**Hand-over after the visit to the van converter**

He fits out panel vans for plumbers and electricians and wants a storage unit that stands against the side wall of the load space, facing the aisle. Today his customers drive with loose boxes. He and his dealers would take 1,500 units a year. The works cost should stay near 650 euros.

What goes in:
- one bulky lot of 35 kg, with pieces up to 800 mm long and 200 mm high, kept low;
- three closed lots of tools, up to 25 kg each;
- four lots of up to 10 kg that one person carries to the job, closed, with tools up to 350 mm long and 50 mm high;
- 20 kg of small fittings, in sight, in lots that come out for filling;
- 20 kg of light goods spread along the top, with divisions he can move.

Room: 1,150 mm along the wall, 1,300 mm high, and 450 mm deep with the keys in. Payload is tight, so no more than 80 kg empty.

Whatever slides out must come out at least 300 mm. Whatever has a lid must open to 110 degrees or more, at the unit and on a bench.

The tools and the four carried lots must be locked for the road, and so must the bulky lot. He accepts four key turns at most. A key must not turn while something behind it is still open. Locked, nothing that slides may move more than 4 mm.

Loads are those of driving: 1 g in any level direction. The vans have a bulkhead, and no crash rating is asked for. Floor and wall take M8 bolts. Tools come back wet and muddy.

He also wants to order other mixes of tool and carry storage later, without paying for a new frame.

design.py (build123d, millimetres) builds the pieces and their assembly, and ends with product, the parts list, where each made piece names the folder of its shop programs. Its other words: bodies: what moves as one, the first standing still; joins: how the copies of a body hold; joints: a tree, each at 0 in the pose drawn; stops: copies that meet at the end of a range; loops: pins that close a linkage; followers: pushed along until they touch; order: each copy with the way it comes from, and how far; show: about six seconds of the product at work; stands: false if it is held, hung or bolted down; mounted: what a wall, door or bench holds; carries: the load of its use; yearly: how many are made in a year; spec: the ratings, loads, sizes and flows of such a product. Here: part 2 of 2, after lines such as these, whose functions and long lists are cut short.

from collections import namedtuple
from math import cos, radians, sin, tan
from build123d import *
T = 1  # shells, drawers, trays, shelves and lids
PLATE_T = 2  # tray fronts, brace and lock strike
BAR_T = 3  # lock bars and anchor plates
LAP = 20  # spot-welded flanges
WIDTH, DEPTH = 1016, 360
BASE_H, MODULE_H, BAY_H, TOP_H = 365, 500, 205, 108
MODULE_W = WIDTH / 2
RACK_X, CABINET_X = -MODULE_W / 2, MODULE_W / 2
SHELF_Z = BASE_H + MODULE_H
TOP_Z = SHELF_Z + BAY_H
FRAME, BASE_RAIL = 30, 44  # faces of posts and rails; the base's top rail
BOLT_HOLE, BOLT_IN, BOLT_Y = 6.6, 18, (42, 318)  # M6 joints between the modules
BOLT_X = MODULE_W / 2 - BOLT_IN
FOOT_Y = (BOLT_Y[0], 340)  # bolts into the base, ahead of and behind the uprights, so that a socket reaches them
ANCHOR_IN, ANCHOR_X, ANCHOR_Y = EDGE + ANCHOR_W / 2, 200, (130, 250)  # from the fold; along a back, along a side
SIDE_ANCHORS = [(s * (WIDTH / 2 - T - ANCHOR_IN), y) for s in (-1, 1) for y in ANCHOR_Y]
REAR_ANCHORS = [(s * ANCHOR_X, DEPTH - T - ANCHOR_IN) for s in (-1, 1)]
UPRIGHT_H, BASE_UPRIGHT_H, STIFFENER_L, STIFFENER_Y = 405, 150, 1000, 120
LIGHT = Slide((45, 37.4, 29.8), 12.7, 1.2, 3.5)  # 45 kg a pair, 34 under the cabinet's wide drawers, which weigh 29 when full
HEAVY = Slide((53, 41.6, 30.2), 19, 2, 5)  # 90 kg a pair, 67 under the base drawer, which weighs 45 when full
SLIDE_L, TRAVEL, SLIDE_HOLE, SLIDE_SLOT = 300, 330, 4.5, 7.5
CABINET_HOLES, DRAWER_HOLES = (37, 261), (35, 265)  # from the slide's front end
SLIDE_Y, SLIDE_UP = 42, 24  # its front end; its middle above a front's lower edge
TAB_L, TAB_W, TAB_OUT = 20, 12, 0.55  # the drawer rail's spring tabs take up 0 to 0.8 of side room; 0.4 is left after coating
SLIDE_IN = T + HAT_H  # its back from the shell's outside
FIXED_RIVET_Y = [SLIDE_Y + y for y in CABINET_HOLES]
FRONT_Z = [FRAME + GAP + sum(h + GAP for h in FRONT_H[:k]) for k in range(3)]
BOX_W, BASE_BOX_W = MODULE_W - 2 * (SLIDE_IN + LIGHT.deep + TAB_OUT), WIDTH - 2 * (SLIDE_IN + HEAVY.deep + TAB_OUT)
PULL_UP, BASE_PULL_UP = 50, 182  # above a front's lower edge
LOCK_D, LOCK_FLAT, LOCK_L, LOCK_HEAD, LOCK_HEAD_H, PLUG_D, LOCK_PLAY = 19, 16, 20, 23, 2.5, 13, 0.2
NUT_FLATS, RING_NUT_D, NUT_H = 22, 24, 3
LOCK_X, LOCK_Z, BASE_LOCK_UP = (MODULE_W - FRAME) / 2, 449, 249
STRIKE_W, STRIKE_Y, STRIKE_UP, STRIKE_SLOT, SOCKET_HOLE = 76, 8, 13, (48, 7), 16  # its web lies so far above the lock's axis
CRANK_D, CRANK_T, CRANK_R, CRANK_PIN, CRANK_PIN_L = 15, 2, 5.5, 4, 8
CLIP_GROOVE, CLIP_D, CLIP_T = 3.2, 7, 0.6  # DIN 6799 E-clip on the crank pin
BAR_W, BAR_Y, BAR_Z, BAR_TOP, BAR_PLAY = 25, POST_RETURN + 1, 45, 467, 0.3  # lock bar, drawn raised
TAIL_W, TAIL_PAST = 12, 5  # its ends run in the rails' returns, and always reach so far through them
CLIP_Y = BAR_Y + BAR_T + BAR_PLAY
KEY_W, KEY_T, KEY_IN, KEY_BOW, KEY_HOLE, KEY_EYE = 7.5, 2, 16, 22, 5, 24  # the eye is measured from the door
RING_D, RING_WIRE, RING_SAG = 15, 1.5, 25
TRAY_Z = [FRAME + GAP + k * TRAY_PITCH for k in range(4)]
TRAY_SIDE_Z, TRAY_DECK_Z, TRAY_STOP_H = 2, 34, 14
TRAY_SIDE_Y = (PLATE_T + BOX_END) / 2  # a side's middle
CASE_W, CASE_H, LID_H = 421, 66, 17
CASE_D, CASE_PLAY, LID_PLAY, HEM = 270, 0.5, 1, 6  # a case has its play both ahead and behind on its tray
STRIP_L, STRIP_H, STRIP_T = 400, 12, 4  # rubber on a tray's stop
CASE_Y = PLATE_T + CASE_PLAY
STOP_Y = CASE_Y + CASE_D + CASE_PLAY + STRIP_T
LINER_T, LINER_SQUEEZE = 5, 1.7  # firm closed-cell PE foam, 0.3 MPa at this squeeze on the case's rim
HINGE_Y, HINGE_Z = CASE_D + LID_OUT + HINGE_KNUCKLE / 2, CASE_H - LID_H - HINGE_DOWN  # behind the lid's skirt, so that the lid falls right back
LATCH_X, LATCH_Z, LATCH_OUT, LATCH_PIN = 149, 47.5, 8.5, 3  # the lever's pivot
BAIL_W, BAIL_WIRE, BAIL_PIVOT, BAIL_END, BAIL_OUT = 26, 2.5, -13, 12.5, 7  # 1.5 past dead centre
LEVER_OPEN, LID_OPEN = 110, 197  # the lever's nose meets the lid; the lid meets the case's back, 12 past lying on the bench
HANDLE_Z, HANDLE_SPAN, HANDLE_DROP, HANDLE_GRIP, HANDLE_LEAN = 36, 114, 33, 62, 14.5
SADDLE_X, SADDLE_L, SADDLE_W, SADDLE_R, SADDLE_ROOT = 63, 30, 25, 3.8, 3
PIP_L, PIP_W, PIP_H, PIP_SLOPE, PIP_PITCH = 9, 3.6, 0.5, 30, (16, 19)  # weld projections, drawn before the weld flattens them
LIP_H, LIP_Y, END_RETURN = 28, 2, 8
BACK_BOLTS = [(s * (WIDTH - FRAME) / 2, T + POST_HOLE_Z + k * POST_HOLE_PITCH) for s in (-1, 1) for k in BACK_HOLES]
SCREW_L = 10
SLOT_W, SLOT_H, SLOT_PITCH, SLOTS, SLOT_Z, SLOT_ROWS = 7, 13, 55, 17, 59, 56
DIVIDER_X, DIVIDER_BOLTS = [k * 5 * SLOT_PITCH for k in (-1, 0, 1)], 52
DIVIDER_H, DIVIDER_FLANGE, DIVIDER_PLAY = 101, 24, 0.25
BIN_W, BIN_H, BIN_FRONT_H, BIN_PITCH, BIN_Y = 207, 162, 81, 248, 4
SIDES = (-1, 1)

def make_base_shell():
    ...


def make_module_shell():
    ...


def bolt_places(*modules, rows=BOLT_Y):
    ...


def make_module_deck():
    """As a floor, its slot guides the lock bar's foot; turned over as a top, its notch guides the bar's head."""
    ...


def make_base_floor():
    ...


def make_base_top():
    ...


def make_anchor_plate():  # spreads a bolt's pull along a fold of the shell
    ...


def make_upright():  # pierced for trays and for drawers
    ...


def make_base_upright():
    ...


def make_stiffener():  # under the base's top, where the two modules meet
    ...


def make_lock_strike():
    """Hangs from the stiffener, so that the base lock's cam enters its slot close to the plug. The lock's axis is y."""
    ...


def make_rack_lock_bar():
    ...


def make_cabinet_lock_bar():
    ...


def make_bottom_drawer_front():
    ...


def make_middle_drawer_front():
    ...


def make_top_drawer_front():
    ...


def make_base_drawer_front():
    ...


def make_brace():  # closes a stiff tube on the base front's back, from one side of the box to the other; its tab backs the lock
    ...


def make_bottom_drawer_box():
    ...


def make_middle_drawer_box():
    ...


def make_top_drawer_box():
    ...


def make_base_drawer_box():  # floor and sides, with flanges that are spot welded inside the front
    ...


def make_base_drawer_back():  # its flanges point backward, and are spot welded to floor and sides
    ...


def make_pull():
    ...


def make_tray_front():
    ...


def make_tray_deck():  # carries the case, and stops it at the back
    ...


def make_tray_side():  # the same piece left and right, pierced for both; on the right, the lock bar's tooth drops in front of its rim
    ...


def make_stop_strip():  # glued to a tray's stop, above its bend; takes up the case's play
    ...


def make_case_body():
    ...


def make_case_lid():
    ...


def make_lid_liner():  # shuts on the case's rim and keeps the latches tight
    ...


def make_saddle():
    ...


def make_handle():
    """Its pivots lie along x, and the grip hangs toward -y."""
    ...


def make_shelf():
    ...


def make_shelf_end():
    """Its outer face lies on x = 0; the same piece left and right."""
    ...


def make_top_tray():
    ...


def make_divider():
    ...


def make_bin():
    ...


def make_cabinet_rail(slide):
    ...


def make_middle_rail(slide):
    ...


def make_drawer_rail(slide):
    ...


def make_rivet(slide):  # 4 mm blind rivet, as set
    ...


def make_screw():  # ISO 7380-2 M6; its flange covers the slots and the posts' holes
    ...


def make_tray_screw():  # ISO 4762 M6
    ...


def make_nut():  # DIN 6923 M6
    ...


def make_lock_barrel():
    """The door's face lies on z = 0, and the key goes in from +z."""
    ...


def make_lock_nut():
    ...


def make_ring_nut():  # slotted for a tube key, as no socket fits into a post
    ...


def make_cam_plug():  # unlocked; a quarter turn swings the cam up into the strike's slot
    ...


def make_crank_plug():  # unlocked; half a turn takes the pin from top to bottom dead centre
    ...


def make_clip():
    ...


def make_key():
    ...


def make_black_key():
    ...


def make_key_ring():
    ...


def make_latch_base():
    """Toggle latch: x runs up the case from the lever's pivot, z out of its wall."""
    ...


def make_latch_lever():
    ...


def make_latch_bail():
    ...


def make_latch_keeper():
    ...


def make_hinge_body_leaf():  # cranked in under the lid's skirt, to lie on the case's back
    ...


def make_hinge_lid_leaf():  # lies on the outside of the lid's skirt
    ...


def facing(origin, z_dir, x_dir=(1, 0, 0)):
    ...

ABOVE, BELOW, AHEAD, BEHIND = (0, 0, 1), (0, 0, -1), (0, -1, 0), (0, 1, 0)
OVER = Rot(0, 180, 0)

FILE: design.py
MODULES = [Pos(x, 0, BASE_H) for x in (RACK_X, CABINET_X)]
DRAWERS = [Pos(0, 0, FRONT_Z[0])] + [Pos(CABINET_X, 0, BASE_H + z) for z in FRONT_Z]
TRAYS = [Pos(RACK_X, 0, BASE_H + z) for z in TRAY_Z]

CASES = [tray * Pos(0, CASE_Y, TRAY_DECK_Z) for tray in TRAYS]
SLIDES, HEAVY_SLIDES = ([runner * facing((s * (width / 2 - SLIDE_IN), SLIDE_Y, SLIDE_UP), (-s, 0, 0), AHEAD) for runner in runners for s in SIDES]
                        for runners, width in ((DRAWERS[1:] + TRAYS, MODULE_W), (DRAWERS[:1], WIDTH)))
ANCHORS = ([Location((x, y, T), (0, 0, 90)) for x, y in SIDE_ANCHORS] + [Pos(x, y, T) for x, y in REAR_ANCHORS]
           + [module * facing((s * ANCHOR_X, DEPTH - 2 * T, MODULE_H - ANCHOR_IN), AHEAD) for module in MODULES for s in SIDES])
LATCHES = [case * facing((s * LATCH_X, 0, LATCH_Z), AHEAD, ABOVE) for case in CASES for s in SIDES]
HANDLES = [case * Location((0, -SADDLE_R, HANDLE_Z), (90 - HANDLE_LEAN, 0, 0)) for case in CASES]
HINGES = [case * Pos(0, HINGE_Y, HINGE_Z) for case in CASES]
LOCKS = [module * facing((LOCK_X, 0, LOCK_Z), AHEAD) for module in MODULES] + [DRAWERS[0] * facing((0, 0, BASE_LOCK_UP), AHEAD)]

# One key stands in each lock, and its spare hangs on the ring.
RING_R = (RING_D - RING_WIRE) / 2
RING_AT = Vector(0, -RING_R * sin(radians(RING_SAG)), KEY_EYE + RING_R * cos(radians(RING_SAG)))
KEY_PLACES = [Location((0, 0, KEY_EYE), (90, 0, 0)), Pos(RING_AT - Vector(0, RING_R + (KEY_HOLE - RING_WIRE) / 2 - 0.3, 0))]

# Bolted joints: where the head bears, and the thickness that is clamped.
BASE_BOLTS = [(facing((x, y, BASE_H - T), BELOW), 2 * T) for x, y in bolt_places(RACK_X, CABINET_X, rows=FOOT_Y)]
SHELF_BOLTS = [(Pos(x, y, SHELF_Z + grip - T), grip) for x, y in bolt_places(RACK_X, CABINET_X) for grip in [3 * T if abs(x) > BOLT_X else 2 * T]]
TOP_BOLTS = [(Pos(s * (WIDTH / 2 - BOLT_IN), y, TOP_Z + T), 2 * T) for s in SIDES for y in BOLT_Y]
TRAY_BOLTS = [(facing((x, (1 + s) * DEPTH / 2, TOP_Z + SLOT_Z + k * DIVIDER_BOLTS / 2), (0, s, 0)), 2 * T + DIVIDER_PLAY)
              for s in SIDES for x in DIVIDER_X for k in SIDES]
BOLTS = BASE_BOLTS + SHELF_BOLTS + TOP_BOLTS + TRAY_BOLTS + [(facing((x, DEPTH, SHELF_Z + z), BEHIND), 2 * T) for x, z in BACK_BOLTS]
FRONT_BOLTS = [(tray * facing((0, 0, SLIDE_UP), AHEAD), PLATE_T + T) for tray in TRAYS]


def uprights(width):  # their feet stand on the edges of the floor's flanges, and lie clear of the posts for the electrodes
    return [Location((s * (width / 2 - T), y, LAP), (0, 0, 90 + 90 * s)) for s in SIDES for y in FIXED_RIVET_Y]


def rivets(slide, places):
    own = [Pos(-x, 0, slide.t) for x in CABINET_HOLES] + [Pos(-x, 0, slide.deep + TAB_OUT - slide.t) * OVER for x in DRAWER_HOLES]
    return [place * rivet for place in places for rivet in own]


def copies(piece, places):
    return [place * piece for place in places]


if __name__ == "__main__":
    assembly = Compound(children=[
        make_base_shell(),  # Base shell-1
        make_base_floor(),  # Base floor-1
        Pos(0, 0, BASE_H) * OVER * make_base_top(),  # Base top-1
        facing((-STIFFENER_L / 2, STIFFENER_Y, BASE_H - T), (1, 0, 0), BELOW) * make_stiffener(),  # Stiffener-1
        Pos(0, 0, FRONT_Z[0] + BASE_LOCK_UP) * make_lock_strike(),  # Lock strike-1
        *copies(make_anchor_plate(), ANCHORS),  # Anchor plate
        *copies(make_base_upright(), uprights(WIDTH)),  # Base upright
        *copies(make_module_shell(), MODULES),  # Module shell
        *copies(make_module_deck(), [m * p for m in MODULES for p in (Pos(), Pos(0, 0, MODULE_H) * OVER)]),  # Module deck
        *copies(make_upright(), [m * p for m in MODULES for p in uprights(MODULE_W)]),  # Upright
        MODULES[0] * Pos(0, BAR_Y, 0) * make_rack_lock_bar(),  # Rack lock bar-1
        MODULES[1] * Pos(0, BAR_Y, 0) * make_cabinet_lock_bar(),  # Cabinet lock bar-1
        DRAWERS[0] * make_base_drawer_front(),  # Base drawer front-1
        DRAWERS[0] * make_base_drawer_box(),  # Base drawer box-1
        DRAWERS[0] * make_base_drawer_back(),  # Base drawer back-1
        DRAWERS[0] * make_brace(),  # Brace-1
        DRAWERS[1] * make_bottom_drawer_front(),  # Bottom drawer front-1
        DRAWERS[1] * make_bottom_drawer_box(),  # Bottom drawer box-1
        DRAWERS[2] * make_middle_drawer_front(),  # Middle drawer front-1
        DRAWERS[2] * make_middle_drawer_box(),  # Middle drawer box-1
        DRAWERS[3] * make_top_drawer_front(),  # Top drawer front-1
        DRAWERS[3] * make_top_drawer_box(),  # Top drawer box-1
        *copies(make_pull(), [d * facing((0, 0, z), AHEAD) for d, z in zip(DRAWERS, [BASE_PULL_UP] + 3 * [PULL_UP])]),  # Pull
        *copies(make_tray_front(), TRAYS),  # Tray front
        *copies(make_tray_deck(), TRAYS),  # Tray deck
        *copies(make_tray_side(), [t * Location((s * BOX_W / 2, TRAY_SIDE_Y, 0), (0, 0, 90 - 90 * s)) for t in TRAYS for s in SIDES]),  # Tray side
        *copies(make_stop_strip(), [t * Pos(0, STOP_Y, TRAY_DECK_Z + TRAY_STOP_H - STRIP_H) for t in TRAYS]),  # Stop strip
        *copies(make_case_body(), [c * Pos(0, CASE_D / 2, 0) for c in CASES]),  # Case body
        *copies(make_case_lid(), [c * Pos(0, CASE_D / 2, CASE_H) * OVER for c in CASES]),  # Case lid
        *copies(make_lid_liner(), [c * Pos(0, CASE_D / 2, CASE_H - T - LINER_T) for c in CASES]),  # Lid liner
        *copies(make_saddle(), [c * facing((s * (SADDLE_X + SADDLE_L), -PIP_H, HANDLE_Z), AHEAD, (s, 0, 0)) for c in CASES for s in SIDES]),  # Saddle
        *copies(make_handle(), HANDLES),  # Handle
        Pos(0, DEPTH / 2, SHELF_Z) * make_shelf(),  # Shelf-1
        *copies(make_shelf_end(), [Location((s * WIDTH / 2, DEPTH / 2, TOP_Z - (BAY_H - T) / 2), (0, 0, 90 + 90 * s)) for s in SIDES]),  # Shelf end
        Pos(0, DEPTH / 2, TOP_Z) * make_top_tray(),  # Top tray-1
        *copies(make_divider(), [Pos(x, DEPTH / 2, TOP_Z) for x in DIVIDER_X]),  # Divider
        *copies(make_bin(), [Pos((k - 1.5) * BIN_PITCH, BIN_Y, SHELF_Z + T) for k in range(4)]),  # Bin
        *copies(make_cabinet_rail(LIGHT), SLIDES),  # Slide cabinet rail
        *copies(make_middle_rail(LIGHT), SLIDES),  # Slide middle rail
        *copies(make_drawer_rail(LIGHT), SLIDES),  # Slide drawer rail
        *copies(make_rivet(LIGHT), rivets(LIGHT, SLIDES)),  # Rivet
        *copies(make_cabinet_rail(HEAVY), HEAVY_SLIDES),  # Heavy slide cabinet rail
        *copies(make_middle_rail(HEAVY), HEAVY_SLIDES),  # Heavy slide middle rail
        *copies(make_drawer_rail(HEAVY), HEAVY_SLIDES),  # Heavy slide drawer rail
        *copies(make_rivet(HEAVY), rivets(HEAVY, HEAVY_SLIDES)),  # Long rivet
        *copies(make_screw(), [head for head, grip in BOLTS]),  # Screw
        *copies(make_tray_screw(), [head for head, grip in FRONT_BOLTS]),  # Tray screw
        *copies(make_nut(), [head * Pos(0, 0, -grip) * OVER for head, grip in BOLTS + FRONT_BOLTS]),  # Flange nut
        *copies(make_latch_base(), LATCHES),  # Latch base
        *copies(make_latch_lever(), LATCHES),  # Latch lever
        *copies(make_latch_bail(), LATCHES),  # Latch bail
        *copies(make_latch_keeper(), LATCHES),  # Latch keeper
        *copies(make_hinge_body_leaf(), HINGES),  # Hinge body leaf
        *copies(make_hinge_lid_leaf(), HINGES),  # Hinge lid leaf
        *copies(make_lock_barrel(), LOCKS[:2]),  # Central lock barrel
        *copies(make_crank_plug(), LOCKS[:2]),  # Central lock plug
        *copies(make_ring_nut(), LOCKS[:2]),  # Central lock nut
        *copies(make_clip(), [lock * Pos(0, CRANK_R, -CLIP_Y - CLIP_T) for lock in LOCKS[:2]]),  # E-clip
        *copies(make_key(), [lock * p for lock in LOCKS[:2] for p in KEY_PLACES]),  # Central lock key
        LOCKS[2] * make_lock_barrel(),  # Cam lock barrel-1
        LOCKS[2] * make_cam_plug(),  # Cam lock plug-1

        LOCKS[2] * make_lock_nut(),  # Cam lock nut-1
        *copies(make_black_key(), [LOCKS[2] * p for p in KEY_PLACES]),  # Cam lock key
        *copies(make_key_ring(), [lock * Location(RING_AT, (0, 90, 0)) for lock in LOCKS]),  # Key ring
    ])


# ---------------------------------------------------------------- product

GREY, BLUE = "#d0d2cd paint", "#3577cc paint"
SLIDE = "over-travel ball-bearing drawer slide 45 x 300, travel 330, spring tabs, hold-in catch, 45 kg"
HEAVY_SLIDE = "heavy-duty over-travel ball-bearing drawer slide 53 x 300, travel 330, spring tabs, hold-in catch, 90 kg"
LATCH = "toggle latch 60 x 26, wire bail, for padlock, weld-on, plain steel, 500 N"
HINGE = "piano hinge 25 x 0.8, 360 long, weld-on, one leaf cranked 2, plain steel"
CENTRAL_LOCK = "central lock 19 x 20 with grooved crank pin, half turn, ring nut, 2 keys"
CAM_LOCK = "cam lock 19 x 20, straight cam 25 x 3, quarter turn, 2 keys with plastic heads"
DRAWER_NAMES = ["Base drawer", "Bottom drawer", "Middle drawer", "Top drawer"]
RUNNERS = [name.lower() for name in DRAWER_NAMES] + [f"tray {n}" for n in range(1, 5)]
RAILS, HANDS = ("cabinet", "middle", "drawer"), ("left", "right")


def made(names, finish, material="steel DC01"):
    return {name: {"folder": name.lower().replace(" ", "_"), "material": material, "finish": finish} for name in names}


def bought(name, material, finish, grams, **more):
    return {"bought": name, "material": material, "finish": finish, "grams": grams, **more}


def thread(male, d, z0, z1):
    return [{"male": male, "d": d, "pitch": 1, "from": [0, 0, z0], "to": [0, 0, z1]}]


def nth(name, n, count=1):
    """The n-th set of count copies."""
    return [f"{name}-{count * (n - 1) + k}" for k in range(1, count + 1)]


def span(name, first, last):
    return [f"{name}-{k}" for k in range(first, last + 1)]


def put(names, way=None, travel=40, **more):
    return {"put": [names] if isinstance(names, str) else names, **({"from": way, "travel": travel} if way else {}), **more}

def group(name, steps, way=None, travel=40):
    return [{"group": name, "steps": steps}, put("@" + name, way, travel)]


def joint(name, kind, on, at, axis, limits=None, **more):
    return {"name": name, "type": kind, "on": on, "moves": name, "at": at.position, "axis": axis, **({"range": limits} if limits else {}), **more}


pieces = {
    **made(["Base shell", "Base floor", "Base top", "Stiffener", "Lock strike", "Anchor plate", "Base upright", "Module shell", "Module deck",
            "Upright", "Tray front", "Tray deck", "Tray side", "Shelf", "Shelf end"], GREY),
    **made([f"{name} {part}" for name in DRAWER_NAMES for part in ("front", "box")]
           + ["Base drawer back", "Brace", "Case body", "Case lid", "Saddle", "Top tray", "Divider"], BLUE),
    **made(["Rack lock bar", "Cabinet lock bar"], "zinc steel"),
    **made(["Handle"], BLUE, "aluminium A380"),
    **made(["Lid liner"], "dark grey foam", "foam"),
    **made(["Stop strip"], "black rubber", "EPDM rubber"),
    **made(["Pull"], "#c4c7c2 plastic", "ABS"),
    **made(["Bin"], "#231b70 plastic", "PP"),
    **{f"Slide {part} rail": bought(SLIDE, "zinc steel", "zinc steel", grams) for part, grams in zip(RAILS, (161, 152, 122))},
    **{f"Heavy slide {part} rail": bought(HEAVY_SLIDE, "zinc steel", "zinc steel", grams) for part, grams in zip(RAILS, (370, 330, 220))},
    **{f"Latch {part}": bought(LATCH, "mild steel", BLUE, grams) for part, grams in (("base", 7), ("lever", 10), ("bail", 3))},
    "Latch keeper": bought("catch plate for toggle latch 60, weld-on, plain steel, 600 N", "mild steel", BLUE, 3),
    **{f"Hinge {part} leaf": bought(HINGE, "mild steel", BLUE, 40) for part in ("body", "lid")},
    "Rivet": bought("steel blind rivet 4 x 6, dome, zinc steel, grip 1 to 2.5", "mild steel", "zinc steel", 1.1, set=True),
    "Long rivet": bought("steel blind rivet 4 x 8, dome, zinc steel, grip 2.5 to 4.5", "mild steel", "zinc steel", 1.2, set=True),
    "E-clip": {"bought": "DIN6799 3.2"},
    "Screw": bought("flanged button head screw M6 x 10, ISO 7380-2", "steel, class 8.8", "zinc steel", 4.2, threads=thread(True, 6, 0, -SCREW_L)),
    "Tray screw": {"bought": "ISO4762 M6x10", "finish": "zinc steel"},
    "Flange nut": bought("serrated flange nut M6, class 8, zinc plated, DIN 6923", "steel, class 8", "zinc steel", 3.8, threads=thread(False, 6, 0, 6)),
    "Key ring": bought("split key ring 15", "spring steel, nickel plated", "nickel", 0.8),
}
for name, unit, bow, door in (("Central lock", CENTRAL_LOCK, "nickel", T), ("Cam lock", CAM_LOCK, "black plastic", T + PLATE_T)):
    pieces[f"{name} barrel"] = bought(unit, "zinc die-cast", "chrome", 21, threads=thread(True, LOCK_D, 0, -LOCK_L))
    pieces[f"{name} plug"] = bought(unit, "zinc die-cast, with a zinc steel cam", "chrome", 28)
    pieces[f"{name} nut"] = bought(unit, "zinc steel", "zinc steel", 3, threads=thread(False, LOCK_D, -door, -door - NUT_H))
    pieces[f"{name} key"] = bought(unit, "brass, nickel-plated", bow, 7)

bodies, joints, joins, loops, stops, followers, order = {"frame": []}, [], [], [], [], [], []
INWARD = [(1, 0, 0), (-1, 0, 0)]  # from a left wall, from a right wall


def slide_copies(name):
    """For a runner's left and right slide: its cabinet, middle and drawer rail, and its four rivets."""
    n = RUNNERS.index(name)
    slide, rivet, first = ("Slide", "Rivet", 2 * n - 1) if n else ("Heavy slide", "Long rivet", 1)
    return [[f"{slide} {part} rail-{k}" for part in RAILS] + nth(rivet, k, 4) for k in (first, first + 1)]


def fixed_rails(name):
    """Steps that rivet a runner's slides into its shell, with a long nosepiece through the middle rail's holes."""
    return [put(parts, way) for slide, way in zip(slide_copies(name), INWARD) for parts in (slide[:2], slide[3:5])]


def moving_rails(name):
    """Steps that rivet on the drawer rails, which unclip from their slides."""
    return [put(parts, way) for slide, way in zip(slide_copies(name), INWARD[::-1]) for parts in (slide[2], slide[5:])]


def run(name, travel):
    return {stage: travel / 2 for stage in (*[f"{name} {hand} rail" for hand in HANDS], name)}


def latches(lever, bail):
    return {"move": {"lever 5": lever, "lever 6": lever, "bail 5": bail, "bail 6": bail}, "seconds": 0.25}


def lock_steps(name, n):
    return [put([f"{name} barrel-{n}", f"{name} plug-{n}"], AHEAD), put(f"{name} nut-{n}", BEHIND)]


def reached(name, first, last, up):
    """Fasteners by a side wall go in through the front opening, round the post; up is the side they come from."""
    return [put(span(name, k, k + 1), path=[[0, 0, 15 * up], [60 * side, 0, 0], [0, 0, 50 * up], [0, -DEPTH, 0]])
            for k, side in zip(range(first, last, 2), (1, -1, 1, -1))]


# Shells: laps are spot welded, the rails' ends MIG welded. Each shell is coated before anything is fitted to it.
joins += [["Base shell-1", other, "weld"] for other in ["Base floor-1", "Base top-1", *nth("Base upright", 1, 4)]]
joins += [["Stiffener-1", other, "weld"] for other in ("Base top-1", "Lock strike-1")]
joins += [["Base floor-1", plate, "weld"] for plate in span("Anchor plate", 1, 6)]
order += [put("Base shell-1"), *group("base floor", [put("Base floor-1"), put(span("Anchor plate", 1, 6), ABOVE)], BELOW),
          put(nth("Base upright", 1, 4), ABOVE, BASE_H),
          *group("base top", [put("Stiffener-1"), put("Lock strike-1", BELOW), put("Base top-1", ABOVE, 60)], ABOVE, 100), *fixed_rails("base drawer")]
for n, name, bar, runners in ((1, "rack", "Rack lock bar-1", RUNNERS[4:]), (2, "cabinet", "Cabinet lock bar-1", RUNNERS[1:4])):
    (floor, top), plates = nth("Module deck", n, 2), span("Anchor plate", 2 * n + 5, 2 * n + 6)
    joins += [[f"Module shell-{n}", other, "weld"] for other in [floor, top, *nth("Upright", n, 4)]] + [[top, plate, "weld"] for plate in plates]
    # The bar goes in aslant through the opening. Its foot is stood in its slot, and its head swung forward onto the crank pin.
    swing = {"at": (MODULES[n - 1] * Pos(LOCK_X, BAR_Y + BAR_T / 2, FRAME)).position, "axis": INWARD[1], "angle": 1.2}
    order += group(name, [
        put(f"Module shell-{n}"), put(floor, BELOW), put(nth("Upright", n, 4), ABOVE, MODULE_H),
        *group(f"{name} top", [put(top), put(plates, AHEAD)], ABOVE), *[step for runner in runners for step in fixed_rails(runner)],
        *lock_steps("Central lock", n), put(bar, turn=swing, path=[[0, 0, TAIL_PAST + 2], [-LOCK_X, 0, 0]]), put(f"E-clip-{n}", INWARD[1])], ABOVE)
    bodies[f"{name} lock"] = [f"Central lock plug-{n}", f"E-clip-{n}", *nth("Central lock key", n, 2), f"Key ring-{n}"]
    bodies[f"{name} bar"] = [bar]
    joints += [joint(f"{name} lock", "hinge", "frame", LOCKS[n - 1], BEHIND, [0, 180]),
               joint(f"{name} bar", "slide", "frame", LOCKS[n - 1], BELOW, [0, 2 * CRANK_R])]
    loops += [{"between": [f"{name} bar", f"{name} lock"], "type": "slot", "along": [1, 0, 0], "axis": BEHIND,
               "at": (LOCKS[n - 1] * Pos(0, CRANK_R, -BAR_Y - BAR_T / 2)).position}]

order += [*reached("Screw", 1, 8, -1), *reached("Flange nut", 1, 8, 1),
          put("Shelf-1", ABOVE), put("Shelf end-1", INWARD[1]), put("Shelf end-2", INWARD[0]), *reached("Screw", 9, 16, 1), *reached("Flange nut", 9, 16, -1),
          put(span("Screw", 33, 36), BEHIND), *[put(span("Flange nut", k, k + 1), path=[[0, -20, 0], [x, 0, 0], [0, 0, BAY_H]]) for k, x in ((33, 60), (35, -60))],
          put("Top tray-1", ABOVE), put(span("Screw", 17, 20), ABOVE, TOP_H), *reached("Flange nut", 17, 20, -1), put(nth("Divider", 1, 3), ABOVE, TOP_H)]
for first, way in ((21, -1), (27, 1)):
    order += [put(span("Screw", first, first + 5), (0, way, 0)), put(span("Flange nut", first, first + 5), path=[[0, -20 * way, 0], [0, 0, TOP_H]])]

# Drawers and trays run out 330 on their slides, half on each stage. A slide's catch holds them shut at rest, the locks on the road.
# They also unclip and come right out, which frees the bolts to the van; the joints end at full extension
runner_steps = []
for n, (name, place) in enumerate(zip(RUNNERS, DRAWERS + TRAYS), 1):
    if n <= len(DRAWERS):
        front, box = f"{DRAWER_NAMES[n - 1]} front-1", f"{DRAWER_NAMES[n - 1]} box-1"
        parts = [front, box, f"Pull-{n}"]
        joins += [[front, box, "weld"], [f"Pull-{n}", front, "snap"]]
        steps = [put(front), put(box, BEHIND), put(f"Pull-{n}", AHEAD)]
    else:
        k = n - len(DRAWERS)
        nut, strip = f"Flange nut-{len(BOLTS) + k}", f"Stop strip-{k}"
        parts = [f"Tray deck-{k}", f"Tray front-{k}", *nth("Tray side", k, 2), f"Tray screw-{k}", nut, strip]
        joins += [[parts[0], other, "weld"] for other in parts[1:4]]
        joins += [[strip, parts[0], "glue"]]
        steps = [put(parts[0]), put(parts[2:4], ABOVE, 60), put(parts[1], AHEAD), put(parts[4], AHEAD), put(nut, BEHIND, 15), put(strip, AHEAD)]
    if n == 1:  # the brace is spot welded to the front, and its ends MIG welded to the box's sides
        parts += ["Base drawer back-1", "Brace-1", "Cam lock barrel-1", "Cam lock nut-1"]
        joins += [[front, "Brace-1", "weld"], [box, "Brace-1", "weld"], [box, "Base drawer back-1", "weld"]]
        steps[2:2] = [put("Brace-1", BEHIND), put("Base drawer back-1", BEHIND)]
        steps += [put("Cam lock barrel-1", AHEAD), put("Cam lock nut-1", BEHIND),
                  put("Cam lock plug-1", BEHIND)]
    left, right = [f"{name} {hand} rail" for hand in HANDS]  # it rides on both middle rails, but is hung on the left one
    for body, slide in zip((left, right), slide_copies(name)):
        bodies[body] = [slide[1]]
        parts += [slide[2], *slide[5:]]
    bodies[name], half = parts, [0, TRAVEL / 2]
    joints += [joint(left, "slide", "frame", place, AHEAD, half), joint(name, "slide", left, place, AHEAD, half),
               joint(right, "slide", "frame", place, AHEAD, half, after={left: TRAVEL / 2})]
    runner_steps.append(steps + moving_rails(name))
bodies["base lock"] = ["Cam lock plug-1", *nth("Cam lock key", 1, 2), "Key ring-3"]
joints += [joint("base lock", "hinge", "base drawer", LOCKS[2], AHEAD, [0, 90])]

# Cases: saddles are projection welded; latches, keepers and hinge leaves spot welded. The liner is glued in after the powder coat.
for n in range(1, 5):
    case, lid, body, cover = f"case {n}", f"lid {n}", f"Case body-{n}", f"Case lid-{n}"
    bases, levers, bails, keepers = (nth(f"Latch {part}", n, 2) for part in ("base", "lever", "bail", "keeper"))
    bodies[case] = [body, f"Hinge body leaf-{n}", *nth("Saddle", n, 2), *bases]
    bodies[lid] = [cover, f"Hinge lid leaf-{n}", *keepers]
    bodies[f"handle {n}"] = [f"Handle-{n}"]
    joins += [[held[0], other, "weld"] for held in (bodies[case], bodies[lid]) for other in held[1:]]
    bodies[lid] += [f"Lid liner-{n}"]
    joins += [[f"Lid liner-{n}", cover, "glue"]]
    out, undone = run(f"tray {n}", TRAVEL), {}
    joints += [joint(case, "slide", f"tray {n}", CASES[n - 1], ABOVE, [0, 800], lifts_off=True, comes_out=True, after=out),
               joint(f"handle {n}", "hinge", case, HANDLES[n - 1], (-1, 0, 0), slack=True)]
    for k, lever, bail in zip((2 * n - 1, 2 * n), levers, bails):
        bodies[f"lever {k}"], bodies[f"bail {k}"] = [lever], [bail]
        joints += [joint(f"lever {k}", "hinge", case, LATCHES[k - 1] * Pos(0, 0, LATCH_OUT), (-1, 0, 0), [0, LEVER_OPEN], after=out, holds_by=[bail, f"Latch keeper-{k}"]),
                   joint(f"bail {k}", "hinge", f"lever {k}", LATCHES[k - 1] * Pos(BAIL_PIVOT, 0, BAIL_OUT), (1, 0, 0), [0, 150])]
        undone |= {f"lever {k}": 90, f"bail {k}": 120}
        followers += [{"joint": f"bail {k}", "between": [bail, f"Latch keeper-{k}", cover], "pushed": True}]  # once slack, a finger swings it clear
        stops += [{"joint": f"lever {k}", "at": 0, "between": [lever, body]}, {"joint": f"lever {k}", "at": LEVER_OPEN, "between": [lever, cover]}]
    # A lid balances at 83 degrees. On its tray it leans back on the unit's front, past 95; off the rack it falls right back, and lies on the bench at 185.
    joints += [joint(lid, "hinge", case, HINGES[n - 1], (-1, 0, 0), [0, LID_OPEN], after={**out, case: 800, **undone}, holds_by="hand")]
    stops += [{"joint": lid, "at": LID_OPEN, "between": [cover, body]}]
    runner_steps[len(DRAWERS) + n - 1] += group(case, [
        put(body), put(f"Handle-{n}", AHEAD), put(f"Saddle-{2 * n - 1}", INWARD[1]), put(f"Saddle-{2 * n}", INWARD[0]),
        put(f"Hinge body leaf-{n}", BEHIND), put(bases, AHEAD),
        *group(lid, [put(cover), put(keepers, AHEAD), put(f"Hinge lid leaf-{n}", BEHIND), put(f"Lid liner-{n}", BELOW)], ABOVE),
        put(levers + bails, path=[[0, 0, 2], [0, -40, 0]])], ABOVE)
order += [step for name, steps in zip(RUNNERS, runner_steps) for step in group(name, steps, AHEAD, DEPTH)]

joins += [[f"Bin-{n}", "Shelf-1", "rests"] for n in range(1, 5)]
order += [put(nth("Bin", 1, 4), path=[[0, 0, LIP_H + 2], [0, -DEPTH, 0]])]
for n, (name, k) in enumerate((("Central lock", 1), ("Central lock", 2), ("Cam lock", 1)), 1):
    key_in, spare = nth(f"{name} key", k, 2)
    joins += [[f"Key ring-{n}", key_in, "linked"], [f"Key ring-{n}", spare, "linked"]]
    order += group(f"keys {n}", [put(key_in), put(spare, BELOW), put(f"Key ring-{n}", in_place="threaded")], AHEAD)


product = {
    "name": "Van storage unit", "yearly": 1500, "pieces": pieces, "bodies": bodies, "joins": joins,
    "joints": joints, "loops": loops, "stops": stops, "followers": followers, "order": order,
    "stands": False, "mounted": ["Base floor-1", *nth("Module shell", 1, 2)],
    "carries": [{"on": [box], "newtons": newtons} for box, newtons in (
        ("Base drawer box-1", 350), ("Bottom drawer box-1", 250), ("Middle drawer box-1", 250), ("Top drawer box-1", 250),
        *[(f"Case body-{n}", 100) for n in range(1, 5)], ("Shelf-1", 200), ("Top tray-1", 200))],
    "spec": {"size": [WIDTH, None, TOP_Z + TOP_H],  # the body is 360 deep; keys and handles stand out of it
             "work": [{"drive": f"{name} lock", "by": "finger", "out": f"{name} bar", "travel": 2 * CRANK_R} for name in ("rack", "cabinet")],
             "loads": [{"on": "Pull-1", "newtons": 200, "way": AHEAD}, {"on": "Handle-4", "newtons": 130, "way": AHEAD},  # a locked drawer tried; a full case carried
                       {"on": "Lock strike-1", "newtons": 440, "way": AHEAD, "at": (LOCKS[2] * Pos(0, STRIKE_UP, -LOCK_L)).position}]},  # the full base drawer at 1 g
    "show": [{"move": {**run("base drawer", TRAVEL), **run("middle drawer", TRAVEL), **run("tray 3", TRAVEL)}, "seconds": 1.2},
             latches(45, 22), latches(90, 55), latches(90, 150),
             {"move": {"lid 3": 95, "handle 3": 60}, "seconds": 0.9}, {"move": {"lid 3": 0, "handle 3": 0}, "seconds": 0.7},
             latches(90, 55), latches(45, 22), latches(0, 0),
             {"move": {**run("base drawer", 0), **run("middle drawer", 0), **run("tray 3", 0)}, "seconds": 1},
             {"move": {"rack lock": 180, "cabinet lock": 180, "base lock": 90}, "seconds": 1}],
}
